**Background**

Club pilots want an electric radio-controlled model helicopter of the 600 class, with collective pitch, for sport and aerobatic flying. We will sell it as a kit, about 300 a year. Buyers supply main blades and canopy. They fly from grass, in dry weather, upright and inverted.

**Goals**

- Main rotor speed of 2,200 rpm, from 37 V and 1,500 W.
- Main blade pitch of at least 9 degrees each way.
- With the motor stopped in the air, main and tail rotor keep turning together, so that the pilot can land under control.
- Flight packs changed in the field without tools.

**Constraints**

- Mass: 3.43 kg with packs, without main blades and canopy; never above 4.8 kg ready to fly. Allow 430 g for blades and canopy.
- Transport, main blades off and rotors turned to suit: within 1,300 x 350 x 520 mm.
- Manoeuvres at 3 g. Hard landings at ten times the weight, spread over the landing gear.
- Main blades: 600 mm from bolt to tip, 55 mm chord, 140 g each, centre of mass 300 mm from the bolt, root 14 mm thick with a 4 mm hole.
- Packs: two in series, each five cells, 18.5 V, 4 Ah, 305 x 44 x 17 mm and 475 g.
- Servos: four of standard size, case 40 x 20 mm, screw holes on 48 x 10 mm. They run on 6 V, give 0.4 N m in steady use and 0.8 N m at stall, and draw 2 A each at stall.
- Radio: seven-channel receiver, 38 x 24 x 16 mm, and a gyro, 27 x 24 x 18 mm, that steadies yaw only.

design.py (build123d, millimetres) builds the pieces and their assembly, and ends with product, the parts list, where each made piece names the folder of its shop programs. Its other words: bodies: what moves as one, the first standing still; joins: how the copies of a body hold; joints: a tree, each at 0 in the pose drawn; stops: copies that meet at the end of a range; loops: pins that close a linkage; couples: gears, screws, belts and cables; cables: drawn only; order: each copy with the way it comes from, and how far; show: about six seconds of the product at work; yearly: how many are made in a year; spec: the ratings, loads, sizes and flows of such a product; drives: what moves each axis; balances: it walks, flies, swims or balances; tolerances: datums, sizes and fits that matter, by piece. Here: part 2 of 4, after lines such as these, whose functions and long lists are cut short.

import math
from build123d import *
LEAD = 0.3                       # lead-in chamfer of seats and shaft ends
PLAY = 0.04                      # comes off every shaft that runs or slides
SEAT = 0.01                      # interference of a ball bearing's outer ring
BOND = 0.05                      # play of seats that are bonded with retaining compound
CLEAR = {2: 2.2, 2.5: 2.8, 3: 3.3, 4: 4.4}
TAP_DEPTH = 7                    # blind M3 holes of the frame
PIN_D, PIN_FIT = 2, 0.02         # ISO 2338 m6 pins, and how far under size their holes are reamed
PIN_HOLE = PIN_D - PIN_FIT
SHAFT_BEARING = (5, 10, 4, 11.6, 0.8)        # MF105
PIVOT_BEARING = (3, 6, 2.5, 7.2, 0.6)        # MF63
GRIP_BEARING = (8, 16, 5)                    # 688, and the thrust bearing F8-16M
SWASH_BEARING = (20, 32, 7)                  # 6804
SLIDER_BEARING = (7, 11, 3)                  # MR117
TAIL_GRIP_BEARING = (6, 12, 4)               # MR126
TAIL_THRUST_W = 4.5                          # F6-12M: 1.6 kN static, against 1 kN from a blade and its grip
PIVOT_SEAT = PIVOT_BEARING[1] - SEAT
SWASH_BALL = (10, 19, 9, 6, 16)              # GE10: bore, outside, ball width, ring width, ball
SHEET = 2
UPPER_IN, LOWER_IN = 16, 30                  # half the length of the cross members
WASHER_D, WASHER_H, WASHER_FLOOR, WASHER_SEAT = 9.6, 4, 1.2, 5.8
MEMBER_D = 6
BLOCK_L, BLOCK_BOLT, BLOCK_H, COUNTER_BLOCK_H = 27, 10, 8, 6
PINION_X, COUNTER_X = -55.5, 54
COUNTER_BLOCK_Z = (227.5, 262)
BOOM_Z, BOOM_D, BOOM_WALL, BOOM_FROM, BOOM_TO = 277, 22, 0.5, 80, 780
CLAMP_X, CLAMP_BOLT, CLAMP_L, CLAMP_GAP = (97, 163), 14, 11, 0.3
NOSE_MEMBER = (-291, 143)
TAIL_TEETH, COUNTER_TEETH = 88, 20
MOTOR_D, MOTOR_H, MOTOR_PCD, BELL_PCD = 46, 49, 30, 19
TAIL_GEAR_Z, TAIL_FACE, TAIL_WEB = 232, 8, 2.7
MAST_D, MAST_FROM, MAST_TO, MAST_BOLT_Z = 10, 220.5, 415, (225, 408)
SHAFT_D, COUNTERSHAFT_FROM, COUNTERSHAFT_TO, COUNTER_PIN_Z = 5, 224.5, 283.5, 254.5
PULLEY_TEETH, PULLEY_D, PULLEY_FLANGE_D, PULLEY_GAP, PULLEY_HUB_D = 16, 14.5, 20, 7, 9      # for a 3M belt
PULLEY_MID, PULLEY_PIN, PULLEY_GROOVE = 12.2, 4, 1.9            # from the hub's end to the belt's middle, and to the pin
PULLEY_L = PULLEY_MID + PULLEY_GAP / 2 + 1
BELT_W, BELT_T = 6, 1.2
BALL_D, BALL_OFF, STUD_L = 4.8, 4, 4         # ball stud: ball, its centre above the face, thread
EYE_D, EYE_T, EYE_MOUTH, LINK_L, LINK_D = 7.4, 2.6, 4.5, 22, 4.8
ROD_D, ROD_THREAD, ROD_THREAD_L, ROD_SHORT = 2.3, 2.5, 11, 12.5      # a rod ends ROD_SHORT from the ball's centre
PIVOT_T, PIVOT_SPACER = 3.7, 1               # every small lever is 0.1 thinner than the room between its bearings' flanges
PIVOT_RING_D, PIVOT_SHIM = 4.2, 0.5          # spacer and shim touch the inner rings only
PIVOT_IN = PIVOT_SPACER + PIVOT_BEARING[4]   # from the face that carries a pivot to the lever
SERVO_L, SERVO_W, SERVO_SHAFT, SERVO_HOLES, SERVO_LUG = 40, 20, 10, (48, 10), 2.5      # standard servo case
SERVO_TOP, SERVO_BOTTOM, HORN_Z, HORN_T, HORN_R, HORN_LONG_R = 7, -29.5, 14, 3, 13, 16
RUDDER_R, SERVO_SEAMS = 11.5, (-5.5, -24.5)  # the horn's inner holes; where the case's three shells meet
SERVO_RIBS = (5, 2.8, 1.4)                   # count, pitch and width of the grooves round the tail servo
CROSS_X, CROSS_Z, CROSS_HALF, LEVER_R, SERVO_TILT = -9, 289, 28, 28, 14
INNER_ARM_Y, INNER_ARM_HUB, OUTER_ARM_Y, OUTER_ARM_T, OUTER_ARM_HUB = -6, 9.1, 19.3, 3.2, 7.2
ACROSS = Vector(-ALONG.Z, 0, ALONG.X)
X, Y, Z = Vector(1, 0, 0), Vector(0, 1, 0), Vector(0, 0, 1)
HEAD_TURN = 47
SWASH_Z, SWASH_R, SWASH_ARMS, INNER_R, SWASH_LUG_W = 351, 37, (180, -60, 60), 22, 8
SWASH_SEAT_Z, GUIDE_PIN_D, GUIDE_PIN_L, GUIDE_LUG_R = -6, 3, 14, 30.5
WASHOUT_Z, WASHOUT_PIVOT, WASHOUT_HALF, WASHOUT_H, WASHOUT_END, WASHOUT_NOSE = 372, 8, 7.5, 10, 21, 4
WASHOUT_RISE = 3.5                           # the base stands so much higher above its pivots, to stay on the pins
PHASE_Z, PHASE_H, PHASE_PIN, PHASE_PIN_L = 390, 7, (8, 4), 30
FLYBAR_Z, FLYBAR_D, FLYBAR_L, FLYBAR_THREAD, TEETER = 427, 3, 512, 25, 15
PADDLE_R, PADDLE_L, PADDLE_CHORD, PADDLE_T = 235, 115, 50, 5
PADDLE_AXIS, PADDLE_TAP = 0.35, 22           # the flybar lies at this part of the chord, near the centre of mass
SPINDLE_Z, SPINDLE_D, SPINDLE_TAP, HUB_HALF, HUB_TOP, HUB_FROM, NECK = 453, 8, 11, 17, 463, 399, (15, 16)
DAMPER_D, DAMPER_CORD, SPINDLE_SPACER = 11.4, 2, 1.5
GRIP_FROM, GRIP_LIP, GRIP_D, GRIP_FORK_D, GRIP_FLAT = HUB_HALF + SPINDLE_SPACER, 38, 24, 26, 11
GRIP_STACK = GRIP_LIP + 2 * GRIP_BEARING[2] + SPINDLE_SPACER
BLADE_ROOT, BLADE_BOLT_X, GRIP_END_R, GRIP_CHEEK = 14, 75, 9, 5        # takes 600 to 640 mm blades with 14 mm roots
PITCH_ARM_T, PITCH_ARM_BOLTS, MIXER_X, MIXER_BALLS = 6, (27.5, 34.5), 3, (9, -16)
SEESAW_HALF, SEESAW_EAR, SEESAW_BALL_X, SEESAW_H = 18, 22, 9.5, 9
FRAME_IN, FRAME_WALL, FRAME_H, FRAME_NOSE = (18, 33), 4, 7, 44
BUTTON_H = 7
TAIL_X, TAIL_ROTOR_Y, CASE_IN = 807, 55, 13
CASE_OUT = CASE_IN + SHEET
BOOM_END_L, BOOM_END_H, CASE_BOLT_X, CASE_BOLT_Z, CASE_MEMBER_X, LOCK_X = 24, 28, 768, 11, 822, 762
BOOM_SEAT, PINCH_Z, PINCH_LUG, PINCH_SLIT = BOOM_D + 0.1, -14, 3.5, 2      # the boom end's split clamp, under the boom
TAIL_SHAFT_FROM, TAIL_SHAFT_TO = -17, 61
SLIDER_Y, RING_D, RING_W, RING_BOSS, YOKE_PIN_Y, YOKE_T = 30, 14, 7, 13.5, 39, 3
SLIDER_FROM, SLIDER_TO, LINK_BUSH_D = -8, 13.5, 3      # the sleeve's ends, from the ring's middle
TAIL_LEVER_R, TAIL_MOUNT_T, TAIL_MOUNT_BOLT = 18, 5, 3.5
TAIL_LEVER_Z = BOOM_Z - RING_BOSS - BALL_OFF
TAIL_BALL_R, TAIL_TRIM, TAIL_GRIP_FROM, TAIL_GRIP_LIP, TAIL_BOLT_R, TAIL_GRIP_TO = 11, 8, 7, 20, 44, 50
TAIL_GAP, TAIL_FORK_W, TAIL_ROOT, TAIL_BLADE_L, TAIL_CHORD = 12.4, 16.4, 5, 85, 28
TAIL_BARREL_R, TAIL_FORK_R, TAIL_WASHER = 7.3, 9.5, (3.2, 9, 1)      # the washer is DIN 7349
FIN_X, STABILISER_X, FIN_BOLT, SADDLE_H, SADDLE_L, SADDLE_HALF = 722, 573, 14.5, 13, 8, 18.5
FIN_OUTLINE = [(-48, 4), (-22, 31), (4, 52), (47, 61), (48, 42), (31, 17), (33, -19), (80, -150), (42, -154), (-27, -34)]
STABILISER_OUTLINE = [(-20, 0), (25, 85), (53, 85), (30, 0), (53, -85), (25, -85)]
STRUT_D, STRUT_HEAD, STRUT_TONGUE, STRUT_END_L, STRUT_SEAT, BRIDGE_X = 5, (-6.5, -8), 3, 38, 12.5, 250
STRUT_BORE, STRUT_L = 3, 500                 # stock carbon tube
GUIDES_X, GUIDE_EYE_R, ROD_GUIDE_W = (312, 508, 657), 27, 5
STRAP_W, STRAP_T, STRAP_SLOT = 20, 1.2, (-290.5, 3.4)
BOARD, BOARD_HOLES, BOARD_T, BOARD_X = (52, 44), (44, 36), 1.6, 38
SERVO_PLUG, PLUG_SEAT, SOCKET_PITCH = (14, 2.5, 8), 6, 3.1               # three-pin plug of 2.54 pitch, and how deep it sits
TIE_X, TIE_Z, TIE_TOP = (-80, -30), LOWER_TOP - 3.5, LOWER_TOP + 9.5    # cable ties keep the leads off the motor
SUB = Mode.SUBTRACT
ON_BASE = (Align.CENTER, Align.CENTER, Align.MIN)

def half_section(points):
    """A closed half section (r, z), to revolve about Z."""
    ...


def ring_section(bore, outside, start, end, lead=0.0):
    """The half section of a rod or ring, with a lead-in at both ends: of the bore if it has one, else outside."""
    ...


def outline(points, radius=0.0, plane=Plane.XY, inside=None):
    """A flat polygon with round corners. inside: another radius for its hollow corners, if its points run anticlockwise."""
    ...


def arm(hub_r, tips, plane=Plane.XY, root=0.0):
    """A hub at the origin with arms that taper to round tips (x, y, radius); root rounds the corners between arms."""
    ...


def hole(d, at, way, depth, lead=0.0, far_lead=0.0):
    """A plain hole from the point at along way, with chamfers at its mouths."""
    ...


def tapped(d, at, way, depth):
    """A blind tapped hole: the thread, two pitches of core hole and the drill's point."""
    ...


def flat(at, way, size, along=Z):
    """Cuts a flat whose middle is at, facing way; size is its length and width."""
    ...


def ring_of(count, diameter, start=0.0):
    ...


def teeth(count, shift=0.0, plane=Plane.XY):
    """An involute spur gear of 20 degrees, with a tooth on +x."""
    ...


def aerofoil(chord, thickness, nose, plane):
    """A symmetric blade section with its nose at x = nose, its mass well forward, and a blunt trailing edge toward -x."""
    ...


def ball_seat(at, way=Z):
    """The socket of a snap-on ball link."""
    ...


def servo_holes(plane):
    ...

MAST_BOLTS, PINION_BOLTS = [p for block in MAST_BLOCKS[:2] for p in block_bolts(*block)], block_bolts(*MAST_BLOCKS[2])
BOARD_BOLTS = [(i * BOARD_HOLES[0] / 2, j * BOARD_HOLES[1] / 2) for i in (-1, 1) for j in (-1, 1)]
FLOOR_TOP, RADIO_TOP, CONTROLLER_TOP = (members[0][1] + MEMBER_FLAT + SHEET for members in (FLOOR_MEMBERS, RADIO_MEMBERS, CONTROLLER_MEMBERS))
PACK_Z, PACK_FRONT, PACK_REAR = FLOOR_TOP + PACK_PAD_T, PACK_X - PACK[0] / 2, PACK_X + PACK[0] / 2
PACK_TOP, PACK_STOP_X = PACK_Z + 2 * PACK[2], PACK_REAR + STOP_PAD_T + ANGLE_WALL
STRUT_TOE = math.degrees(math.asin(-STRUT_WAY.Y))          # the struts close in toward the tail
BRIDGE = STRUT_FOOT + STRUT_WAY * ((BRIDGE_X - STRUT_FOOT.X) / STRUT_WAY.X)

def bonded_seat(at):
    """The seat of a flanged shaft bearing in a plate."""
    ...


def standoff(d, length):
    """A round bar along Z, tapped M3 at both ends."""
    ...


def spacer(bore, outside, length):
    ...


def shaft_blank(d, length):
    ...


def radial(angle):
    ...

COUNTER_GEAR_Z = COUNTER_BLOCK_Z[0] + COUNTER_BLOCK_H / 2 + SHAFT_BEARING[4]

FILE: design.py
def counter_gear_blank(rim):
    """Its two noses stand between the inner rings of the countershaft's bearings, with room for the nylon to swell."""
    length = COUNTER_BLOCK_Z[1] - COUNTER_BLOCK_H / 2 - SHAFT_BEARING[4] - COUNTER_GEAR_Z - 0.4
    low, nose, hub = TAIL_GEAR_Z - COUNTER_GEAR_Z, 3.6, PULLEY_HUB_D / 2
    with BuildPart() as gear:
        revolve(half_section([(0, 0), (nose, 0), (nose, low), (rim, low), (rim, low + TAIL_FACE), (hub, low + TAIL_FACE),
                              (hub, length - (hub - nose)), (nose, length), (0, length)]), Axis.Z)
        hole(SHAFT_D, Z * length, -Z, length, LEAD)
    return gear.part


def make_counter_gear():
    with BuildPart() as gear:
        add(counter_gear_blank(COUNTER_TEETH / 2 - 2))
        extrude(teeth(COUNTER_TEETH, 0, Plane.XY.offset(TAIL_GEAR_Z - COUNTER_GEAR_Z)), TAIL_FACE, dir=Z)
        hole(SHAFT_D, (0, 0, 0), Z, 2 * TAIL_FACE)
        hole(PIN_D, (PULLEY_HUB_D / 2, 0, COUNTER_PIN_Z - COUNTER_GEAR_Z), -X, PULLEY_HUB_D)
    return gear.part


def pulley_blank():
    hub, flange = PULLEY_HUB_D / 2, PULLEY_MID - PULLEY_GAP / 2 - 1
    with BuildPart() as pulley:
        revolve(half_section([(0, 0), (3.5, 0), (hub, 1), (hub, flange), (PULLEY_FLANGE_D / 2, flange), (PULLEY_FLANGE_D / 2, PULLEY_L), (0, PULLEY_L)]), Axis.Z)
        hole(SHAFT_D, (0, 0, 0), Z, PULLEY_L, LEAD)
    return pulley.part


def make_pulley():
    """The grooves for the belt's teeth are drilled through the flanges."""
    with BuildPart() as pulley:
        add(pulley_blank())
        with PolarLocations(PULLEY_D / 2 - 0.25, PULLEY_TEETH):
            Cylinder(PULLEY_GROOVE / 2, PULLEY_L, align=ON_BASE, mode=SUB)
        revolve(ring_section(PULLEY_D, PULLEY_FLANGE_D + 1, PULLEY_MID - PULLEY_GAP / 2, PULLEY_MID + PULLEY_GAP / 2), Axis.Z, mode=SUB)
        hole(PIN_D, (PULLEY_HUB_D / 2, 0, PULLEY_PIN), -X, PULLEY_HUB_D)
    return pulley.part


# ================================================================ swashplate controls
def make_pivot_spacer():
    return spacer(3.1, PIVOT_RING_D, PIVOT_SPACER)


def make_pivot_shim():
    return spacer(3.1, PIVOT_RING_D, PIVOT_SHIM)


def pivot_bore(thickness=PIVOT_T, at=(0, 0, 0)):
    hole(PIVOT_SEAT, at, Z, thickness, 0.2, 0.2)


def cross_shaft_blank():
    """Along Z from its middle."""
    with BuildPart() as shaft:
        revolve(ring_section(0, SHAFT_D - PLAY, -CROSS_HALF, CROSS_HALF, LEAD), Axis.Z)
        for s in (-1, 1):
            tapped(3, Z * s * CROSS_HALF, Z * -s, TAP_DEPTH)
    return shaft.part


def make_cross_shaft_spacer():
    return spacer(SHAFT_D, 7, UPPER_IN - SHAFT_BEARING[4] - INNER_ARM_Y - 0.1)


INNER_SCREW_Y, OUTER_SCREW_Y, SHAFT_FLAT = INNER_ARM_Y - 3, OUTER_ARM_Y + 4.3, SHAFT_D / 2 - 0.3


def make_cross_shaft():
    with BuildPart() as shaft:
        add(cross_shaft_blank())
        for y in (INNER_SCREW_Y, OUTER_SCREW_Y):
            flat((SHAFT_FLAT, 0, y), X, (4, SHAFT_D))
    return shaft.part


LEVER_BALLS = [(LEVER_R, 0), *((s * HORN_R * ACROSS.X, s * HORN_R * ACROSS.Z) for s in (1, -1))]


def make_side_lever():
    with BuildPart() as lever:
        extrude(arm(4.8, [(x, y, 3.3) for x, y in LEVER_BALLS], root=3.2), PIVOT_T)
        pivot_bore()
        for x, y in LEVER_BALLS:
            hole(3, (x, y, 0), Z, PIVOT_T)
        for x in (11, 16, 21):
            hole(CLEAR[2.5], (x, 0, 0), Z, PIVOT_T)
    return lever.part


def make_elevator_inner_arm():
    """Its ball's face lies on z = 0; the arm points to -x."""
    with BuildPart() as lever:
        extrude(arm(6, [(-LEVER_R, 0, 3.3)]), -STUD_L)
        extrude(arm(6, []), 0.5 - INNER_ARM_HUB)
        extrude(arm(3.4, []), -INNER_ARM_HUB)
        hole(SHAFT_D, (0, 0, 0), -Z, INNER_ARM_HUB, LEAD)
        hole(3, (-LEVER_R, 0, 0), -Z, STUD_L)
        hole(3, (6, 0, INNER_SCREW_Y - INNER_ARM_Y), -X, 6)
    return lever.part


def make_elevator_outer_arm():
    with BuildPart() as lever:
        extrude(arm(6, [(0, s * HORN_R, 3.3) for s in (-1, 1)]), OUTER_ARM_T)
        extrude(arm(6, []), OUTER_ARM_HUB)
        hole(SHAFT_D, (0, 0, 0), Z, OUTER_ARM_HUB, LEAD)
        for s in (-1, 1):
            hole(3, (0, s * HORN_R, 0), Z, OUTER_ARM_T)
        hole(3, (6, 0, OUTER_SCREW_Y - OUTER_ARM_Y), -X, 6)
    return lever.part


def link_rod(length):
    """Wire along Z from its middle, with a rolled thread at each end."""
    with BuildPart() as rod:
        Cylinder(ROD_D / 2, length)
        with Locations(*((0, 0, s * (length - ROD_THREAD_L) / 2) for s in (-1, 1))):
            Cylinder(ROD_THREAD / 2, ROD_THREAD_L)
    return rod.part


def make_left_push_rod():
    return link_rod(ROD_L["Left push rod"])


def make_right_push_rod():
    return link_rod(ROD_L["Right push rod"])


def make_elevator_rod():
    return link_rod(ROD_L["Elevator rod"])


def make_swash_rod():
    return link_rod(ROD_L["Swash rod"])


def make_washout_rod():
    return link_rod(ROD_L["Washout rod"])


def make_pitch_rod():
    return link_rod(ROD_L["Pitch rod"])


def make_tail_pushrod():
    return link_rod(ROD_L["Tail pushrod"])


# ================================================================ swashplate, built round its centre
def swash_outer_blank():
    rim, floor, seat = SWASH_R - BALL_OFF + 0.5, SWASH_SEAT_Z - SWASH_BEARING[2], (SWASH_BEARING[1] + BOND) / 2
    with BuildPart() as bowl:
        revolve(half_section([(14.5, floor - 2), (18.5, floor - 2), (18.5, floor + 1.6), (19.5, floor + 1.6), (rim, -6), (rim, 4), (26.5, 4), (26.5, -3.5), (24, SWASH_SEAT_Z),
                              (seat + LEAD, SWASH_SEAT_Z), (seat, SWASH_SEAT_Z - LEAD), (seat, floor), (14.5, floor)]), Axis.Z)
    return bowl.part


def star(hub_r, arms):
    """A disc with square-ended arms (angle, reach) and round roots."""
    with BuildSketch() as plan:
        Circle(hub_r)
        for angle, reach in arms:
            with Locations(Rot(0, 0, angle)):
                Rectangle(reach, SWASH_LUG_W, align=(Align.MIN, Align.CENTER))
        fillet([v for v in plan.vertices() if abs(math.hypot(v.X, v.Y) - hub_r) < 0.01 and abs(v.Y) > 0.01], 3.2)
    return plan.sketch


def make_swash_outer_ring():
    with BuildPart() as ring:
        add(swash_outer_blank())
        extrude(star(19, [(0, GUIDE_LUG_R), *((a, SWASH_R - BALL_OFF) for a in SWASH_ARMS)]), 20, both=True, mode=Mode.INTERSECT)
        for angle in SWASH_ARMS:
            hole(3, radial(angle) * (SWASH_R - BALL_OFF), -radial(angle), 8)
        hole(GUIDE_PIN_D - PIN_FIT, X * GUIDE_LUG_R, -X, 6)
    return ring.part


def swash_inner_blank():
    spigot, floor, seat = (SWASH_BEARING[0] - BOND) / 2, SWASH_SEAT_Z - SWASH_BEARING[2], (SWASH_BALL[1] + BOND) / 2
    with BuildPart() as hub:
        revolve(half_section([(8.5, floor), (spigot - LEAD, floor), (spigot, floor + LEAD), (spigot, SWASH_SEAT_Z), (11.8, SWASH_SEAT_Z), (11.8, -3.5), (19, -3.5), (19, 3.5),
                              (seat + LEAD, 3.5), (seat, 3.5 - LEAD), (seat, -SWASH_BALL[3] / 2), (8.5, -SWASH_BALL[3] / 2)]), Axis.Z)
    return hub.part


def make_swash_inner_ring():
    with BuildPart() as ring:
        add(swash_inner_blank())
        extrude(star(12.5, [(90 * k, INNER_R - BALL_OFF) for k in range(4)]), 20, both=True, mode=Mode.INTERSECT)
        for k in range(4):
            tapped(3, radial(90 * k) * (INNER_R - BALL_OFF), -radial(90 * k), STUD_L + 1)
    return ring.part


# ================================================================ washout and head
def make_washout_base():
    top, height = WASHOUT_H / 2 + WASHOUT_RISE, WASHOUT_H + WASHOUT_RISE
    with BuildPart() as base:
        with BuildSketch(Plane.XY.offset(top)):
            RectangleRounded(2 * WASHOUT_PIVOT + 6.4, 2 * WASHOUT_HALF, 0.8)
        extrude(amount=-height)
        hole(MAST_D, Z * top, -Z, height, LEAD)
        for s in (-1, 1):
            hole(PIN_D + 0.1, (s * PHASE_PIN[0], s * PHASE_PIN[1], top), -Z, height, LEAD)
            tapped(3, (-s * WASHOUT_PIVOT, s * WASHOUT_HALF, 0), Y * -s, 7)
    return base.part


WASHOUT_SHORT, WASHOUT_LONG, WASHOUT_SIDE = INNER_R - WASHOUT_PIVOT, WASHOUT_END + WASHOUT_PIVOT, WASHOUT_HALF + PIVOT_IN


def washout_arm_blank():
    with BuildPart() as lever:
        extrude(arm(4.3, [(-WASHOUT_SHORT, 0, 2.4), (WASHOUT_LONG, 0, 2.8)]), WASHOUT_SIDE + WASHOUT_NOSE / 2, both=True)
    return lever.part


def make_washout_arm():
    """Z is the pivot; the short end is cranked in to the plane of the mast."""
    crank, inner, end_w = (-9.5, -5.5), -WASHOUT_SIDE - WASHOUT_NOSE / 2, 6
    steps = [(crank[0], inner + WASHOUT_NOSE), (crank[0], PIVOT_T), (WASHOUT_LONG - 8, PIVOT_T), (WASHOUT_LONG - 8, (PIVOT_T + end_w) / 2), (WASHOUT_LONG, (PIVOT_T + end_w) / 2),
             (WASHOUT_LONG, (PIVOT_T - end_w) / 2), (WASHOUT_LONG - 8, (PIVOT_T - end_w) / 2), (WASHOUT_LONG - 8, 0), (crank[1], 0), (crank[1], inner), (-20, inner), (-20, inner + WASHOUT_NOSE)]
    with BuildPart() as lever:
        add(washout_arm_blank())
        extrude(outline(steps, plane=Plane.XZ), 10, both=True, mode=Mode.INTERSECT)
        pivot_bore()
        hole(PIN_HOLE, (-WASHOUT_SHORT, 0, inner), Z, WASHOUT_NOSE)
        tapped(3, (WASHOUT_LONG, 0, PIVOT_T / 2), -X, STUD_L + 1)
    return lever.part


RADIUS_FORK = WASHOUT_NOSE / 2 + 2


def radius_link_moulding():
    """The eye lies on the origin, the fork up +y."""
    length, gap, thick = WASHOUT_Z - SWASH_Z, WASHOUT_NOSE / 2 + 0.1, 4.4
    with BuildPart() as link:
        with BuildSketch():
            Circle(EYE_D / 2)
            add(outline([(-2.4, 0), (2.4, 0), (2.4, 8), (RADIUS_FORK, length - 7), (RADIUS_FORK, length + 2.4), (gap, length + 2.4), (gap, length - 4.4),
                         (-gap, length - 4.4), (-gap, length + 2.4), (-RADIUS_FORK, length + 2.4), (-RADIUS_FORK, length - 7), (-2.4, 8)]))
        extrude(amount=thick / 2, both=True)
        profile = [(-5, EYE_T / 2), (length - 7, EYE_T / 2), (length - 2, thick / 2), (length + 1.2, thick / 2), (length + 2.4, 1)]
        extrude(outline([*profile, *((y, -z) for y, z in profile[::-1])], plane=Plane.YZ), 6, both=True, mode=Mode.INTERSECT)
        ball_seat((0, 0, 0))
    return link.part


def make_radius_link():
    with BuildPart() as link:
        add(radius_link_moulding())
        hole(PIN_D + 0.05, (RADIUS_FORK, WASHOUT_Z - SWASH_Z, 0), -X, 2 * RADIUS_FORK)
    return link.part


PHASE_D = 23


def phasing_blank():
    with BuildPart() as base:
        revolve(ring_section(0, PHASE_D, 0, PHASE_H, 0.8), Axis.Z)
        hole(MAST_D, (0, 0, 0), Z, PHASE_H, LEAD)
    return base.part


def make_phasing_base():
    with BuildPart() as base:
        add(phasing_blank())
        for s in (-1, 1):
            hole(PIN_HOLE, (s * PHASE_PIN[0], s * PHASE_PIN[1], 0), Z, PHASE_H)
            hole(3, (0, s * PHASE_D / 2, PHASE_H / 2), Y * -s, PHASE_D / 2)
    return base.part


def make_centre_hub():
    """Built round the spindle's middle."""
    half, bottom, flybar = HUB_TOP - SPINDLE_Z, HUB_FROM - SPINDLE_Z, FLYBAR_Z - SPINDLE_Z
    slot = NECK[1] / 2 * math.tan(math.radians(TEETER)) + FLYBAR_D / 2 / math.cos(math.radians(TEETER))       # its ends stop the flybar
    with BuildPart() as hub:
        with BuildSketch(Plane.XZ) as profile:
            Polygon((-NECK[0] / 2, bottom), (NECK[0] / 2, bottom), (NECK[0] / 2, -half - 5), (HUB_HALF, -half + 1), (HUB_HALF, half - 2), (8, half), (-8, half),
                    (-HUB_HALF, half - 2), (-HUB_HALF, -half + 1), (-NECK[0] / 2, -half - 5), align=None)
            fillet([v for v in profile.vertices() if abs(v.Y + half + 5) < 0.01], 6)
            with Locations((0, flybar)):
                SlotOverall(2 * slot + 0.1, FLYBAR_D + 2.6, rotation=90, mode=SUB)
        extrude(amount=NECK[1] / 2, both=True)
        hole(SPINDLE_D + 0.8, X * HUB_HALF, -X, 2 * HUB_HALF)
        for s in (-1, 1):
            hole(DAMPER_D, X * s * HUB_HALF, X * -s, 2 * DAMPER_CORD, LEAD)
            hole(3, (s * NECK[0] / 2, 0, flybar), X * -s, NECK[0] / 2)
        hole(MAST_D, Z * bottom, Z, MAST_TO - HUB_FROM + 1, LEAD)
        hole(3.1, (0, NECK[1] / 2, MAST_BOLT_Z[1] - SPINDLE_Z), -Y, NECK[1])
        hole(3, Z * half, -Z, half)
    return hub.part


def make_head_button():
    with BuildPart() as button:
        revolve(half_section([(0, 0), (4, 0), (4, 3), (8, 4.5), (8, 5.5), (5, BUTTON_H), (0, BUTTON_H)]), Axis.Z)
        hole(CLEAR[3], (0, 0, 0), Z, BUTTON_H)
        hole(WASHER_SEAT, Z * BUTTON_H, -Z, 3)
    return button.part


SPINDLE_HALF = GRIP_STACK - 0.1


def make_spindle():
    with BuildPart() as spindle:
        add(shaft_blank(SPINDLE_D, 2 * SPINDLE_HALF))
        tapped(4, (0, 0, 0), Z, SPINDLE_TAP)
        tapped(4, Z * 2 * SPINDLE_HALF, -Z, SPINDLE_TAP)
    return spindle.part


def make_spindle_spacer():
    return spacer(SPINDLE_D, 10.6, SPINDLE_SPACER)


def main_grip_blank():
    """Along Z from the mast's axis."""
    end, seat, lip = BLADE_BOLT_X + GRIP_END_R + 0.5, (GRIP_BEARING[1] - SEAT) / 2, 6.5
    inner = GRIP_FROM + GRIP_BEARING[2]
    with BuildPart() as grip:
        revolve(half_section([(seat + LEAD, GRIP_FROM), (GRIP_D / 2 - 1, GRIP_FROM), (GRIP_D / 2, GRIP_FROM + 1), (GRIP_D / 2, 44), (GRIP_FORK_D / 2, 52), (GRIP_FORK_D / 2, end), (seat, end),
                              (seat, GRIP_LIP), (lip, GRIP_LIP), (lip, inner), (seat, inner), (seat, GRIP_FROM + LEAD)]), Axis.Z)
    return grip.part


def make_main_grip():
    """The blade bolt lies along X, and the pitch arm's flat faces +y."""
    outer, root, wide = BLADE_ROOT / 2 + GRIP_CHEEK, BLADE_BOLT_X - 20, GRIP_FORK_D / 2 + 0.5
    with BuildPart() as grip:
        add(main_grip_blank())
        with BuildSketch(Plane.YZ):
            add(outline([(-wide, 0), (wide, 0), (wide, root - 2), (GRIP_END_R, BLADE_BOLT_X), (-GRIP_END_R, BLADE_BOLT_X), (-wide, root - 2)]))
            with Locations((0, BLADE_BOLT_X)):
                Circle(GRIP_END_R)
        extrude(amount=outer, both=True, mode=Mode.INTERSECT)
        with BuildSketch(Plane.XZ):
            with Locations((0, root + 20)):
                RectangleRounded(BLADE_ROOT, 40, 3.2)
        extrude(amount=20, both=True, mode=SUB)
        flat((0, GRIP_FLAT, 28), Y, (23, GRIP_D))
        for z in PITCH_ARM_BOLTS:
            hole(3, (0, GRIP_FLAT, z), -Y, GRIP_FLAT)
        hole(4.1, (outer, 0, BLADE_BOLT_X), -X, 2 * outer)
    return grip.part


def make_pitch_arm():
    with BuildPart() as lever:
        extrude(arm(4.3, [(MIXER_X - PITCH_ARM_BOLTS[1], 0, 3.4)], Plane(X * PITCH_ARM_BOLTS[1], X, Z)), PITCH_ARM_T)
        hole(3, (MIXER_X, 0, 0), Z, PITCH_ARM_T)
        for x in PITCH_ARM_BOLTS:
            hole(CLEAR[3], (x, 0, 0), Z, PITCH_ARM_T)
    return lever.part


def make_mixing_arm():
    with BuildPart() as lever:
        extrude(arm(4.5, [(x, 0, 3) for x in MIXER_BALLS]), PIVOT_T)
        pivot_bore()
        for x in MIXER_BALLS:
            hole(3, (x, 0, 0), Z, PIVOT_T)
    return lever.part


SEESAW_IN = NECK[0] / 2 + PIVOT_IN


def make_seesaw():
    out, window = SEESAW_IN + PIVOT_T, 12.5
    half = [(out, -SEESAW_HALF + 5), (out, SEESAW_EAR), (6.2, SEESAW_EAR), (6.2, SEESAW_HALF), (-6, SEESAW_HALF)]
    with BuildPart() as seesaw:
        with BuildSketch():
            add(outline([*half, *((-x, -y) for x, y in half)], 1.2, inside=2.6))
            RectangleRounded(2 * SEESAW_IN, 2 * window, 2.6, mode=SUB)
        extrude(amount=SEESAW_H / 2, both=True)
        for s in (-1, 1):
            hole(PIVOT_SEAT, X * s * out, X * -s, PIVOT_T + 0.5, 0.2)
            hole(PIVOT_SEAT, Y * s * SEESAW_HALF, Y * -s, SEESAW_HALF - window + 0.5, 0.2)
            tapped(3, (s * SEESAW_BALL_X, s * SEESAW_EAR, 0), Y * -s, STUD_L + 1)
    return seesaw.part


FRAME_SCREW_Y, FRAME_NOSE_HALF = FRAME_NOSE - 3.4, 5.5


def make_control_frame():
    wide, long = FRAME_IN[0] + FRAME_WALL, FRAME_IN[1] + FRAME_WALL - 1.5
    quarter = [(wide, long - 5), (wide - 5, long), (FRAME_NOSE_HALF, long), (FRAME_NOSE_HALF, FRAME_NOSE)]
    half = [*quarter, *((-x, y) for x, y in quarter[::-1])]
    with BuildPart() as frame:
        with BuildSketch():
            add(outline([*half, *((-x, -y) for x, y in half)], 1.2, inside=3.2))
            RectangleRounded(2 * FRAME_IN[0], 2 * FRAME_IN[1], 5.2, mode=SUB)
        extrude(amount=FRAME_H / 2, both=True)
        for s in (-1, 1):
            hole(FLYBAR_D + 0.1, Y * s * FRAME_NOSE, Y * -s, FRAME_NOSE - FRAME_IN[1] + 0.5)
            hole(3, (s * FRAME_NOSE_HALF, s * FRAME_SCREW_Y, 0), X * -s, FRAME_NOSE_HALF)
            hole(3, X * s * wide, X * -s, FRAME_WALL)
    return frame.part


def make_flybar():
    with BuildPart() as bar:
        Cylinder(FLYBAR_D / 2, FLYBAR_L)
    return bar.part


def make_flybar_spacer():
    return spacer(3.1, 4.5, FRAME_IN[1] - SEESAW_HALF - PIVOT_BEARING[4] - 0.1)


def paddle_moulding():
    """The flybar enters along +z; the nose points to +x."""
    with BuildPart() as paddle:
        loft([aerofoil(chord, thickness, PADDLE_AXIS * chord, Plane.XY.offset(z))
              for chord, thickness, z in ((PADDLE_CHORD, PADDLE_T, 0), (PADDLE_CHORD - 6, PADDLE_T - 1.5, PADDLE_L))], ruled=True)
    return paddle.part


def make_paddle():
    with BuildPart() as paddle:
        add(paddle_moulding())
        tapped(3, (0, 0, 0), Z, PADDLE_TAP)
    return paddle.part


# ================================================================ tail
def make_tail_boom():
    with BuildPart() as boom:
        revolve(ring_section(BOOM_D - 2 * BOOM_WALL, BOOM_D, 0, BOOM_TO - BOOM_FROM), Axis.Z)
        hole(2.6, (BOOM_D / 2, 0, LOCK_X - BOOM_FROM), -X, 3)
    return boom.part


def boom_end_blank():
    """Along Z like the boom, from its front face; +x is up."""
    top, bottom = BOOM_END_H / 2, PINCH_Z - PINCH_LUG
    with BuildPart() as end:
        with BuildSketch():
            with Locations(((top + bottom) / 2, 0)):
                RectangleRounded(top - bottom, 2 * CASE_IN, 1.5)
        extrude(amount=BOOM_END_L)
        hole(BOOM_SEAT, (0, 0, 0), Z, BOOM_END_L, LEAD)
    return end.part


def make_boom_end():
    """A split clamp: the lower bolt of the case draws its slit shut, and the screw on top only clocks it."""
    bolts = CASE_BOLT_X - BOOM_TO + BOOM_END_L
    with BuildPart() as end:
        add(boom_end_blank())
        Box(BOOM_END_H, PINCH_SLIT, BOOM_END_L, align=(Align.MAX, Align.CENTER, Align.MIN), mode=SUB)
        hole(CLEAR[3], (PINCH_Z, CASE_IN, bolts), -Y, 2 * CASE_IN)
        hole(2.5, (BOOM_END_H / 2, 0, LOCK_X - BOOM_TO + BOOM_END_L), -X, 5)
        for s in (-1, 1):
            tapped(3, (CASE_BOLT_Z, s * CASE_IN, bolts), Y * -s, 5)
    return end.part


TAIL_PIVOT = Vector(TAIL_X - TAIL_LEVER_R, SLIDER_Y, TAIL_LEVER_Z + PIVOT_T / 2 + PIVOT_IN)     # under the lever's mount
CASE_BOLTS, PINCH_BOLT = [(CASE_BOLT_X - TAIL_X, CASE_BOLT_Z), (CASE_MEMBER_X - TAIL_X, 0)], (CASE_BOLT_X - TAIL_X, PINCH_Z)
TAIL_MOUNT_BOLTS = [(-TAIL_LEVER_R + s * TAIL_MOUNT_BOLT, TAIL_PIVOT.Z + TAIL_MOUNT_T / 2 - BOOM_Z) for s in (-1, 1)]


def make_tail_case_plate():
    """Built round the tail shaft."""
    front = BOOM_TO - BOOM_END_L - TAIL_X
    with BuildPart() as plate:
        with BuildSketch():
            add(outline([(front, -18), (-33, -18), (-29, -14.5), (-4, -14.5), (21, -6), (21, 6), (0, 15), (front, 16)], 4))      # the lever swings under its raised edge
            with Locations((-20, 3)):
                SlotOverall(18, 8, mode=SUB)
            with Locations(*CASE_BOLTS, PINCH_BOLT):
                Circle(CLEAR[3] / 2, mode=SUB)
            with Locations(*TAIL_MOUNT_BOLTS):
                Circle(CLEAR[2.5] / 2, mode=SUB)
        extrude(amount=SHEET)
        bonded_seat((0, 0, 0))
    return plate.part


def make_case_member():
    return standoff(MEMBER_D, 2 * CASE_IN)


TAIL_PULLEY_Y = PULLEY_MID


def make_tail_shaft():
    with BuildPart() as shaft:
        add(shaft_blank(SHAFT_D, TAIL_SHAFT_TO - TAIL_SHAFT_FROM))
        hole(PIN_HOLE, (SHAFT_D / 2, 0, TAIL_PULLEY_Y - PULLEY_PIN - TAIL_SHAFT_FROM), -X, SHAFT_D)
        flat((SHAFT_FLAT, 0, TAIL_ROTOR_Y - TAIL_SHAFT_FROM), X, (4, SHAFT_D))
    return shaft.part


def make_tail_shaft_spacer():
    return spacer(SHAFT_D, 7, 2 * TAIL_PULLEY_Y - PULLEY_L - 0.15)


YOKE_BORE = 6.5


def make_slider_sleeve():
    """From the middle of the slider's ring; it is as long as its travel allows, so that it doesn't cock."""
    r, nose = SLIDER_BEARING[0] / 2, (YOKE_BORE - BOND) / 2
    with BuildPart() as sleeve:
        revolve(half_section([(0, SLIDER_FROM), (4.1, SLIDER_FROM), (4.1, -RING_W / 2), (r, -RING_W / 2), (r, RING_W / 2), (nose, RING_W / 2),
                              (nose, SLIDER_TO - 0.2), (nose - 0.2, SLIDER_TO), (0, SLIDER_TO)]), Axis.Z)
        hole(SHAFT_D, Z * SLIDER_TO, -Z, SLIDER_TO - SLIDER_FROM, 0.2)
    return sleeve.part


def make_slider_ring():
    """The boss for its ball points to +x."""
    with BuildPart() as ring:
        with BuildSketch():
            add(arm(RING_D / 2, [(RING_BOSS, 0, 3)]))
            with Locations((RING_BOSS + 5, 0)):
                Rectangle(10, 10, mode=SUB)
        extrude(amount=RING_W / 2, both=True)
        hole(SLIDER_BEARING[1] - 1, Z * RING_W / 2, -Z, RING_W)
        for s in (-1, 1):
            hole(SLIDER_BEARING[1] - SEAT, Z * s * RING_W / 2, Z * -s, SLIDER_BEARING[2], 0.2)
        tapped(3, X * RING_BOSS, -X, STUD_L + 1)
    return ring.part


def make_pitch_yoke():
    """Along Z from its nose, which bears on the slider's bearing."""
    pin = YOKE_PIN_Y - SLIDER_Y - RING_W / 2
    with BuildPart() as yoke:
        revolve(half_section([(0, 0), (4.2, 0), (4.2, 0.5), (5, 0.5), (5, pin + 2.5), (0, pin + 2.5)]), Axis.Z)
        with Locations((0, 0, pin)):
            Box(2 * TAIL_BALL_R + 5, YOKE_T, 5)
        hole(YOKE_BORE, (0, 0, 0), Z, pin + 2.5, LEAD)
        for s in (-1, 1):
            hole(2, (s * TAIL_BALL_R, YOKE_T / 2, pin), -Y, YOKE_T)
    return yoke.part


def tail_link_moulding():
    with BuildPart() as link:
        extrude(arm(EYE_D / 2, [(TAIL_ROTOR_Y - YOKE_PIN_Y, 0, 2.9)]), EYE_T / 2, both=True)
        ball_seat((0, 0, 0))
    return link.part


def make_tail_link():
    with BuildPart() as link:
        add(tail_link_moulding())
        hole(LINK_BUSH_D, (TAIL_ROTOR_Y - YOKE_PIN_Y, 0, -EYE_T / 2), Z, EYE_T)
    return link.part


def make_link_bush():
    return spacer(2.05, LINK_BUSH_D - PLAY, 3)


LEVER_EYE = BALL_D + 0.03


def make_tail_lever():
    with BuildPart() as lever:
        extrude(arm(4.5, [(TAIL_LEVER_R, 0, 4), (0, -TAIL_LEVER_R, 3)], root=3.2), PIVOT_T)
        pivot_bore()
        hole(LEVER_EYE, (TAIL_LEVER_R, 0, 0), Z, PIVOT_T)
        hole(3, (0, -TAIL_LEVER_R, 0), Z, PIVOT_T)
    return lever.part


def make_tail_lever_mount():
    foot = CASE_OUT - SLIDER_Y
    with BuildPart() as mount:
        with BuildSketch():
            Polygon((-6, foot), (6, foot), (6, foot + 8), (3.4, 0), (-3.4, 0), (-6, foot + 8), align=None)
            Circle(3.4)
        extrude(amount=TAIL_MOUNT_T)
        hole(3.1, (0, 0, 0), Z, TAIL_MOUNT_T)
        for s in (-1, 1):
            tapped(2.5, (s * TAIL_MOUNT_BOLT, foot, TAIL_MOUNT_T / 2), Y, 5)
    return mount.part


TAIL_HUB_D, TAIL_SPACER, TAIL_RACE, TAIL_HUB_TAP = 11, 1, 1.3, 8
TAIL_STACK = TAIL_GRIP_LIP + TAIL_THRUST_W + TAIL_SPACER + TAIL_GRIP_BEARING[2]
TAIL_HUB_END = TAIL_STACK + 0.1      # the end screw seats on the hub, and leaves the bearings free


def make_tail_grip_spacer():
    return spacer(TAIL_GRIP_BEARING[0], 8, TAIL_SPACER)


def tail_hub_blank():
    r, end = (TAIL_GRIP_BEARING[0] - PLAY) / 2, TAIL_HUB_END
    half = [(TAIL_HUB_D / 2, 4.5), (3.9, TAIL_GRIP_FROM - 0.5), (3.9, TAIL_GRIP_FROM), (r, TAIL_GRIP_FROM), (r, end - LEAD), (r - LEAD, end), (0, end)]
    with BuildPart() as hub:
        revolve(half_section([*half, *((x, -z) for x, z in half[::-1])]), Axis.Z)
        for s in (-1, 1):
            tapped(3, Z * s * end, Z * -s, TAIL_HUB_TAP)
    return hub.part


def make_tail_hub():
    with BuildPart() as hub:
        add(tail_hub_blank())
        hole(SHAFT_D, Y * TAIL_HUB_D / 2, -Y, TAIL_HUB_D)
        hole(3, X * TAIL_HUB_D / 2, -X, TAIL_HUB_D / 2)
    return hub.part


TAIL_BALL = radial(TAIL_TRIM) * TAIL_BALL_R      # the horn leads the blade, which so has pitch with the slider centred
TAIL_LIP_D, TAIL_WAIST = 9, (26, 33)


def tail_grip_blank():
    horn, seat, lip = TAIL_GRIP_FROM + STUD_L, (TAIL_GRIP_BEARING[1] - SEAT) / 2, TAIL_LIP_D / 2
    inner = TAIL_GRIP_FROM + TAIL_GRIP_BEARING[2]
    with BuildPart() as grip:
        revolve(half_section([(seat + 0.2, TAIL_GRIP_FROM), (14.5, TAIL_GRIP_FROM), (14.5, horn), (TAIL_BARREL_R, horn), (TAIL_BARREL_R, TAIL_WAIST[0]),
                              (TAIL_FORK_R, TAIL_WAIST[1]), (TAIL_FORK_R, TAIL_GRIP_TO - 3), (TAIL_FORK_R - 1.5, TAIL_GRIP_TO),
                              (seat, TAIL_GRIP_TO), (seat, TAIL_GRIP_LIP), (lip, TAIL_GRIP_LIP), (lip, inner), (seat, inner), (seat, TAIL_GRIP_FROM + 0.2)]), Axis.Z)
    return grip.part


def make_tail_grip():
    """Along Z from the tail shaft; the blade bolt lies along Y."""
    with BuildPart() as grip:
        add(tail_grip_blank())
        with BuildSketch(Plane.XY.offset(TAIL_GRIP_FROM)):
            Circle(16)
            add(arm(TAIL_BARREL_R + 0.1, [(TAIL_BALL.X, TAIL_BALL.Y, 3)]), mode=SUB)
        extrude(amount=STUD_L, mode=SUB)
        with BuildSketch(Plane.YZ):
            with Locations((0, TAIL_BOLT_R)):
                RectangleRounded(TAIL_GAP, 22, 3.2)
        extrude(amount=10, both=True, mode=SUB)
        for s in (-1, 1):
            flat((0, s * TAIL_FORK_W / 2, 40), Y * s, (30, 20))
        hole(3.1, (0, TAIL_FORK_W / 2, TAIL_BOLT_R), -Y, TAIL_FORK_W)
        hole(3, TAIL_BALL + Z * TAIL_GRIP_FROM, Z, STUD_L)
    return grip.part


def make_tail_blade():
    """Along Z from its bolt; the nose points to +x. The root flares into the chord, and the tip's leading corner is swept."""
    root, flare, tail = 6.5, 30, 8 - TAIL_CHORD
    with BuildPart() as blade:
        loft([aerofoil(TAIL_CHORD + 1, TAIL_ROOT - 0.5, 8.5, Plane.XY.offset(-root - 1)), aerofoil(TAIL_CHORD - 4, 2.4, 7, Plane.XY.offset(TAIL_BLADE_L))], ruled=True)
        with BuildSketch(Plane.XZ):
            with BuildLine():
                ThreePointArc((root, 0), (0, -root), (-root, 0))
                TangentArc((-root, 0), (tail - 1, flare), tangent=(0, 1))
                Polyline((tail - 1, flare), (tail - 1, TAIL_BLADE_L + 1), (0, TAIL_BLADE_L + 1), (10, TAIL_BLADE_L - 9), (10, flare))
                TangentArc((root, 0), (10, flare), tangent=(0, 1))
            make_face()
        extrude(amount=TAIL_ROOT, both=True, mode=Mode.INTERSECT)
        Cylinder(root - 1.5, TAIL_ROOT, rotation=(90, 0, 0))
        hole(3.1, Y * TAIL_ROOT / 2, -Y, TAIL_ROOT)
    return blade.part


def make_blade_spacer():
    return spacer(3.1, 8, (TAIL_GAP - TAIL_ROOT) / 2)


def saddle(bolt_hole, start, end):
    """Half a clamp on the boom, which lies along X; the bolts lie along Z."""
    with BuildPart() as clamp:
        with BuildSketch(Plane.YZ.offset(start)):
            add(outline([(-SADDLE_HALF, CLAMP_GAP), (SADDLE_HALF, CLAMP_GAP), (SADDLE_HALF, SADDLE_H), (-SADDLE_HALF, SADDLE_H)], 0.8))
            Circle(BOOM_D / 2, mode=SUB)
        extrude(amount=end - start)
        for s in (-1, 1):
            hole(bolt_hole, (0, s * FIN_BOLT, SADDLE_H), -Z, SADDLE_H)
    return clamp.part


def make_fin_saddle():
    return saddle(CLEAR[3], -SADDLE_L / 2, SADDLE_L / 2)


def make_fin_cap():
    band, ear = BOOM_D / 2 + 2.5, 6.3
    with BuildPart() as cap:
        with BuildSketch(Plane.YZ) as profile:
            Circle(band)
            Rectangle(2 * SADDLE_HALF, 2 * ear)
            fillet([v for v in profile.vertices() if abs(Vector(v).length - band) < 0.01], 3.2)
            Circle(BOOM_D / 2, mode=SUB)
            with Locations((0, CLAMP_GAP)):
                Rectangle(3 * SADDLE_HALF, 2 * band, align=(Align.CENTER, Align.MAX), mode=SUB)
        extrude(amount=SADDLE_L / 2, both=True)
        for s in (-1, 1):
            hole(3, (0, s * FIN_BOLT, 0), Z, band)
    return cap.part


def make_strut_cap():
    with BuildPart() as cap:
        add(saddle(3, STRUT_HEAD[0] - 3.5, SADDLE_L / 2))
        for s in (-1, 1):
            tapped(3, (STRUT_HEAD[0], s * SADDLE_HALF, -STRUT_HEAD[1]), Y * -s, 6)
    return cap.part

def fin(points):
    with BuildPart() as sheet:
        with BuildSketch():
            add(outline(points, 5))
            with GridLocations(0, 2 * FIN_BOLT, 1, 2):
                Circle(CLEAR[3] / 2, mode=SUB)
        extrude(amount=SHEET)
    return sheet.part


def make_vertical_fin():
    return fin(FIN_OUTLINE)


def make_horizontal_fin():
    return fin(STABILISER_OUTLINE)


def strut_end_blank():
    with BuildPart() as end:
        revolve(half_section([(0, -4.5), (2.5, -4.5), (4, -3), (4, STRUT_END_L - 8), (3.3, STRUT_END_L), (0, STRUT_END_L)]), Axis.Z)
        hole(STRUT_D + 0.1, Z * STRUT_END_L, -Z, STRUT_END_L - STRUT_SEAT, LEAD)
    return end.part


def make_strut_end():
    """Along Z from its bolt; the tongue is set at the struts' toe-in."""
    toe = Plane(Location((0, 0, 0), (0, STRUT_TOE, 0)))
    with BuildPart() as end:
        add(strut_end_blank())
        for s in (-1, 1):
            flat(toe.x_dir * s * STRUT_TONGUE / 2, toe.x_dir * s, (21, 10), toe.z_dir)
        hole(CLEAR[3], toe.x_dir * STRUT_TONGUE, -toe.x_dir, 2 * STRUT_TONGUE)
    return end.part


def make_strut_bridge():
    with BuildPart() as bridge:
        with BuildSketch():
            SlotCenterToCenter(2 * BRIDGE.Y, 10)
            with GridLocations(2 * BRIDGE.Y, 0, 2, 1):
                Circle(STRUT_D / 2 + 0.15, mode=SUB)
            Circle(1, mode=SUB)      # for the aerial
        extrude(amount=3, both=True)
    return bridge.part


def make_rod_guide():
    with BuildPart() as guide:
        with BuildSketch():
            Circle(BOOM_D / 2 + 1.8)
            with Locations((GUIDE_EYE_R - 9.5, 0)):
                Rectangle(12, 3)
            with Locations((GUIDE_EYE_R, 0)):
                Circle(4.4)
                Circle(3, mode=SUB)
            Circle(BOOM_D / 2 + 0.05, mode=SUB)
        extrude(amount=ROD_GUIDE_W / 2, both=True)
    return guide.part


def make_regulator_board():
    with BuildPart() as board:
        with BuildSketch():
            RectangleRounded(*BOARD, 2)
            with Locations(*BOARD_BOLTS):
                Circle(1.6, mode=SUB)
        extrude(amount=BOARD_T)
    return board.part


# ================================================================ bought pieces
def key_socket(across, top, depth):
    with BuildSketch(Plane.XY.offset(top)) as hexagon:
        RegularPolygon(across / 2, 6, major_radius=False)
    extrude(hexagon.sketch, -depth, mode=SUB)


def make_screw(kind, d, length):
    key = {2: 1.5, 2.5: 2, 3: 2.5, 4: 3}[d]
    shank = [(0, -length), (0.38 * d, -length), (d / 2, -length + 0.12 * d)]
    with BuildPart() as screw:
        if kind == "ISO4762":
            r = {2: 1.9, 2.5: 2.25, 3: 2.75, 4: 3.5}[d]
            revolve(half_section([*shank, (d / 2, 0), (r, 0), (r, 0.9 * d), (0.9 * r, d), (0, d)]), Axis.Z)
            key_socket(key, d, 0.55 * d)
        elif kind == "ISO7380":
            revolve(half_section([*shank, (d / 2, 0), (0.95 * d, 0), (0.95 * d, 0.08 * d), (0.75 * d, 0.35 * d), (0.42 * d, 0.55 * d), (0, 0.55 * d)]), Axis.Z)
            key_socket(key - 0.5, 0.55 * d, 0.35 * d)
        elif kind == "ISO10642":
            revolve(half_section([*shank, (d / 2, -0.62 * d), (1.12 * d, 0), (0, 0)]), Axis.Z)
            key_socket(key - 0.5, 0, 0.44 * d)
        else:
            revolve(half_section([*shank, (d / 2, 0), (0, 0)]), Axis.Z)
            key_socket(d / 2, 0, 0.52 * d)
    return screw.part


def make_lock_nut(d):
    across = {3: 5.5, 4: 7}[d]
    with BuildPart() as nut:
        with BuildSketch():
            RegularPolygon(across / 2, 6, major_radius=False)
        extrude(amount=0.8 * d)
        with Locations((0, 0, 0.8 * d)):
            Cone(0.47 * across, 0.4 * across, 1 + 0.2 * d, align=ON_BASE)
        hole(d, (0, 0, 0), Z, d + 1)
    return nut.part


def make_paddle_nut():  # locks the paddle's pitch
    with BuildPart() as nut:
        with BuildSketch():
            RegularPolygon(5.5 / 2, 6, major_radius=False)
            Circle(FLYBAR_D / 2, mode=SUB)
        extrude(amount=2.4)
    return nut.part


def make_pin(d, length):
    with BuildPart() as pin:
        revolve(ring_section(0, d, 0, length, 0.1 * d), Axis.Z)
    return pin.part


def make_e_clip():
    with BuildPart() as clip:
        with BuildSketch():
            Circle(4.5)
            Circle(2, mode=SUB)
            Polygon((0, 1.6), (0, -1.6), (5, -1.6), (5, 1.6), align=None, mode=SUB)
        extrude(amount=0.7)
    return clip.part


def make_damper():
    with BuildPart() as ring:
        Torus((SPINDLE_D + DAMPER_CORD) / 2, DAMPER_CORD / 2)
    return ring.part


def ring_split(size):
    return size[0] + 0.32 * (size[1] - size[0])


def race(size, gap):
    """The track of the balls in (r, z); they are drawn as one rib on the inner ring"""
    r, width = ring_split(size) / 2 + gap, size[2]
    return [(r, 0.3 * width - gap), (r + 0.08 * (size[1] - size[0]), width / 2), (r, 0.7 * width + gap)]


def make_inner_ring(size):
    bore, land, width = size[0] / 2, ring_split(size) / 2, size[2]
    with BuildPart() as ring:
        revolve(half_section([(bore, 0), (land, 0), *race(size, 0), (land, width), (bore, width)]), Axis.Z)
    return ring.part


def make_outer_ring(size):
    """With its shields; a flange lies at z = 0."""
    shield, land, big, width = ring_split(size) / 2 + 0.04, size[1] / 2 - 0.13 * (size[1] - size[0]), size[1] / 2, size[2]
    rim = [(size[3] / 2, 0), (size[3] / 2, size[4]), (big, size[4])] if len(size) > 3 else [(big, 0)]
    with BuildPart() as ring:
        revolve(half_section([(shield, 0.25), (land, 0.25), (land, 0), *rim, (big, width), (land, width), (land, width - 0.25), (shield, width - 0.25), *race(size, 0.04)[::-1]]), Axis.Z)
    return ring.part


def make_swash_ball():
    with BuildPart() as ball:
        Sphere(SWASH_BALL[4] / 2)
        Box(20, 20, SWASH_BALL[2], mode=Mode.INTERSECT)
        Cylinder(SWASH_BALL[0] / 2, 20, mode=SUB)
    return ball.part


def make_swash_ball_race():
    with BuildPart() as race:
        Cylinder(SWASH_BALL[1] / 2, SWASH_BALL[3])
        Sphere(SWASH_BALL[4] / 2 + 0.03, mode=SUB)
    return race.part


def make_ball_stud():
    """Its ball lies on the origin, and its M3 thread points to -z."""
    with BuildPart() as stud:
        Sphere(BALL_D / 2)
        revolve(half_section([(0, 0), (1.1, 0), (1.1, -2.6), (1.8, -3), (1.8, -BALL_OFF), (1.5, -BALL_OFF), (1.5, -BALL_OFF - STUD_L), (0, -BALL_OFF - STUD_L)]), Axis.Z)
        with BuildSketch(Plane.XY.offset(-BALL_OFF)):
            RegularPolygon(2, 6, major_radius=False)
        extrude(amount=0.9)
        key_socket(1.5, BALL_D / 2, 1.6)
    return stud.part


def make_boom_strut():
    return spacer(STRUT_BORE, STRUT_D, STRUT_L)


def make_ball_link():
    """The eye lies about Z, the shank along +x."""
    with BuildPart() as link:
        extrude(arm(EYE_D / 2, [(10, 0, 1.9)]), EYE_T / 2, both=True)
        with BuildSketch():
            Polygon((5.5, 0), (LINK_L, 0), (LINK_L, LINK_D / 2), (10, LINK_D / 2), (5.5, 1.1), align=None)
        revolve(axis=Axis.X)
        ball_seat((0, 0, 0))
        hole(ROD_THREAD, X * LINK_L, -X, LINK_L - ROD_SHORT + 1.5)
    return link.part


def make_double_link():
    length = (BALLS["first flybar mixer"].centre - BALLS["first seesaw"].centre).length
    with BuildPart() as link:
        with BuildSketch():
            with Locations((0, 0), (length, 0)):
                Circle(EYE_D / 2)
            Rectangle(length, 4, align=(Align.MIN, Align.CENTER))
        extrude(amount=EYE_T / 2, both=True)
        ball_seat((0, 0, 0))
        ball_seat(X * length)
    return link.part


def make_servo_case():
    """The lugs' upper face lies on z = 0, the output shaft on Z."""
    with BuildPart() as case:
        with BuildSketch(Plane.XY.offset(SERVO_BOTTOM)):
            with Locations((-SERVO_SHAFT, 0)):
                RectangleRounded(SERVO_L, SERVO_W, 1.5)
        extrude(amount=SERVO_TOP - SERVO_BOTTOM)
        chamfer(case.edges().group_by(Axis.Z)[-1], 0.8)
        with BuildSketch():
            with Locations((-SERVO_SHAFT, 0)):
                RectangleRounded(SERVO_HOLES[0] + 6, SERVO_W - 2, 1.5)
            with Locations(*((p.X, p.Y) for p in servo_holes(Plane.XY))):
                Circle(1.5, mode=SUB)
        extrude(amount=-SERVO_LUG)
        Cylinder(6, SERVO_TOP + 2, align=ON_BASE)
        hole(6.06, Z * (SERVO_TOP + 2), -Z, 10)
        for z in SERVO_SEAMS:
            with BuildSketch(Plane.XY.offset(z)), Locations((-SERVO_SHAFT, 0)):
                Rectangle(SERVO_L + 1, SERVO_W + 1)
                RectangleRounded(SERVO_L - 0.6, SERVO_W - 0.6, 1.2, mode=SUB)
            extrude(amount=0.4, mode=SUB)
        with BuildSketch(Plane.XY.offset(SERVO_BOTTOM)), Locations((-SERVO_SHAFT, 0)), GridLocations(34, 14, 2, 2):      # four sunk cross-head screws
            Circle(1.9)
            Circle(1.5, mode=SUB)
            Rectangle(1.9, 0.5)
            Rectangle(0.5, 1.9)
        extrude(amount=0.8, mode=SUB)
    return case.part


def make_tail_servo_case():
    """Its middle shell is a heat sink, ribbed round both ends."""
    count, pitch, width = SERVO_RIBS
    with BuildPart() as case:
        add(make_servo_case())
        for k in range(1, count + 1):
            with BuildSketch(Plane.XY.offset(SERVO_SEAMS[0] - k * pitch)), Locations((-SERVO_SHAFT, 0)):
                Rectangle(SERVO_L + 1, SERVO_W + 1)
                RectangleRounded(SERVO_L - 2, SERVO_W - 2, 1, mode=SUB)
                Rectangle(SERVO_L / 2, SERVO_W + 1, mode=SUB)
            extrude(amount=width, mode=SUB)
    return case.part


def make_servo_output():
    """The splined shaft; its teeth are left off"""
    with BuildPart() as shaft:
        revolve(ring_section(0, 6, SERVO_TOP - 7.9, HORN_Z + 1), Axis.Z)
        hole(3, Z * (HORN_Z + 1), -Z, 6)
    return shaft.part


HORN_TIPS = [(s * HORN_R, 0) for s in (-1, 1)] + [(0, s * HORN_LONG_R) for s in (-1, 1)]
HORN_HOLES = HORN_TIPS + [(0, s * RUDDER_R) for s in (-1, 1)]


def make_servo_horn():
    with BuildPart() as horn:
        extrude(arm(4.6, [(x, y, 3) for x, y in HORN_TIPS], Plane.XY.offset(HORN_Z)), HORN_T)
        revolve(ring_section(0, 9, SERVO_TOP + 3, HORN_Z), Axis.Z)
        hole(6, Z * SERVO_TOP, Z, HORN_Z + 1 - SERVO_TOP)
        hole(CLEAR[3], Z * HORN_Z, Z, HORN_T)
        for x, y in HORN_HOLES:
            hole(3, (x, y, HORN_Z), Z, HORN_T)
    return horn.part


def make_motor_stator():
    with BuildPart() as stator:
        revolve(half_section([(0, 0), (21, 0), (21, 7), (18.7, 7), (18.7, 36), (0, 36)]), Axis.Z)
        for x, y in ring_of(4, MOTOR_PCD, 45):
            hole(4, (x, y, 0), Z, 7)
    return stator.part


def make_motor_can():
    return spacer(38, MOTOR_D, 29.5)


def make_motor_bell():
    with BuildPart() as bell:
        revolve(half_section([(0, 37), (MOTOR_D / 2, 37), (MOTOR_D / 2, 41), (14, MOTOR_H), (3.98, MOTOR_H), (3.98, MOTOR_H + 1.8), (0, MOTOR_H + 1.8)]), Axis.Z)
        for x, y in ring_of(4, BELL_PCD, 45):
            hole(3, (x, y, MOTOR_H), -Z, 7)
        for x, y in ring_of(6, 37):
            hole(6, (x, y, MOTOR_H), -Z, MOTOR_H - 37)
    return bell.part


def make_belt():
    """From the front pulley's middle to the tail pulley's, with a quarter turn; its teeth are left off"""
    span, r = TAIL_X - COUNTER_X, (PULLEY_D + BELT_T) / 2
    with BuildPart() as belt:
        for s in (-1, 1):
            for k in range(7):
                with BuildSketch(Plane.YZ.offset(span * k / 6)):
                    with Locations((s * r * (1 - k / 6), -s * r * k / 6)):
                        Rectangle(BELT_T, BELT_W, rotation=-15 * k)
            loft(ruled=True)
        for plane in (Plane((0, 0, 0), -X, Z), Plane((span, 0, 0), X, Y)):
            with BuildSketch(plane):
                Circle(r + BELT_T / 2)
                Circle(r - BELT_T / 2, mode=SUB)
                Rectangle(4 * r, 4 * r, align=(Align.MAX, Align.CENTER), mode=SUB)
            extrude(amount=BELT_W / 2, both=True)
    return belt.part


def make_case(length, width, height, corner=2.0):
    """A closed unit that stands on z = 0."""
    with BuildPart() as case:
        Box(length, width, height, align=ON_BASE)
        fillet(case.edges().filter_by(Axis.Z), corner)
    return case.part


def radio_unit(size, bay_at, plugs):
    """A case with sockets for that many servo plugs in one end."""
    with BuildPart() as unit:
        add(make_case(*size, 1.5))
        chamfer(unit.edges().group_by(Axis.Z)[-1], 0.6)
        with Locations((bay_at * size[0] / 2, 0, size[2] / 2)), GridLocations(0, SOCKET_PITCH, 1, plugs):
            Box(2 * PLUG_SEAT, *SERVO_PLUG[1:], mode=SUB)
    return unit.part


def make_receiver():
    return radio_unit(RECEIVER, -1, len(CHANNELS))


def make_gyro():
    return radio_unit(GYRO, 1, 1)


def make_motor_controller():
    with BuildPart() as controller:
        add(make_case(*CONTROLLER, 3))
        with Locations((-6, 0, CONTROLLER[2])), GridLocations(0, 4, 1, 7):
            Box(CONTROLLER[0] - 20, 2, 5, mode=SUB)
    return controller.part


def make_plug(size):  # a plug and its socket, drawn as one block
    with BuildPart() as plug:
        Box(*size)
        chamfer(plug.edges().filter_by(Axis.X if size[0] > size[2] else Axis.Z), 0.8)
    return plug.part


def make_servo_plug():
    with BuildPart() as plug:
        Box(*SERVO_PLUG, align=(Align.MIN, Align.CENTER, Align.CENTER))
        chamfer(plug.edges().filter_by(Axis.X).group_by(Axis.Y)[0], 0.6)      # its key
    return plug.part


def make_cable_tie():
    """From the hole in the plate's outer face, round the plate's edge and the leads; +y is inboard."""
    width, height = SHEET + 1.6, TIE_TOP - TIE_Z - 0.5
    with BuildPart() as tie:
        with BuildSketch(Plane.YZ):
            with Locations((width / 2, 0.5 + height / 2)):
                RectangleRounded(width + 2, height + 2, 1)
                Rectangle(width, height, mode=SUB)
        extrude(amount=1.25, both=True)
        with Locations((0, width / 2, TIE_TOP - TIE_Z)):
            Box(4.5, 4, 3.5, align=ON_BASE)
    return tie.part


def make_pack_strap():
    """Sewn round the floor's front bar; it crosses the packs' front ends and is hooked back round the nose's cross member."""
    slot, member, t = STRAP_SLOT[0] - STRAP_SLOT[1] / 2, MEMBER_D / 2, STRAP_T
    dx, dz = PACK_FRONT - t / 2 - NOSE_MEMBER[0], PACK_TOP + t / 2 - NOSE_MEMBER[1]
    with BuildPart() as strap:
        with BuildSketch(Plane.XZ):
            with Locations(((PACK_FRONT + slot) / 2, FLOOR_TOP - SHEET / 2)):
                RectangleRounded(slot - PACK_FRONT + 2 * t, SHEET + 2 * t, t)
                Rectangle(slot - PACK_FRONT, SHEET, mode=SUB)
            with Locations((PACK_FRONT, FLOOR_TOP)):
                Rectangle(t, PACK_TOP + t / 2 - FLOOR_TOP, align=(Align.MAX, Align.MIN))
            with Locations(NOSE_MEMBER):
                add(arm(member + t, [(dx, dz, t / 2 + 0.05)]))
                add(arm(member, [(0.7 * dx, 0.7 * dz, 0.3)]), mode=SUB)
        extrude(amount=STRAP_W / 2, both=True)
    return strap.part


# ================================================================ where each copy goes, and in which order
PLACES, BODIES, JOINS, JOINTS, LOOPS, SERVO_PARTS = {}, {"frame": []}, [], [], [], {}
HEAD = Plane((0, 0, 0), radial(HEAD_TURN), Z)
SIDES = {-1: "left", 1: "right"}


def spot(at, z_dir=Z, x_dir=None):
    return Plane(at, x_dir, z_dir).location if x_dir is not None else Plane(at, z_dir=z_dir).location


def on_side(point, y):
    return Vector(point[0], y, point[1])


def xyz(vector):
    return [round(v, 4) for v in Vector(vector)]


def put(piece, place, body="frame"):
    """Places one more copy of the piece, and gives its name."""
    PLACES.setdefault(piece, []).append(place if isinstance(place, Location) else Pos(place))
    name = f"{piece}-{len(PLACES[piece])}"
    BODIES.setdefault(body, []).append(name)
    return name


def step(names, way=None, travel=20, **more):
    names = [names] if isinstance(names, str) else list(names)
    return [{"put": names, **({"from": xyz(way), "travel": travel} if way is not None else {}), **more}]


def group(name, steps, way=None, travel=20, **more):
    return [{"group": name, "steps": steps}, *step("@" + name, way, travel, **more)]


def join(a, b, how):
    JOINS.append([a, b, how])


def joint(name, kind, on, moves, at, axis, span=None, **more):
    JOINTS.append({"name": name, "type": kind, "on": on, "moves": moves, "at": xyz(at), "axis": xyz(axis), **({"range": [-span, span]} if span else {}), **more})


# Every screw and ball stud that goes into metal is set with medium thread lock; "glue" on a metal seat is retaining compound.
SCREWS = {"Cap screw": "ISO4762", "Button screw": "ISO7380", "Countersunk screw": "ISO10642", "Set screw": "ISO4026"}
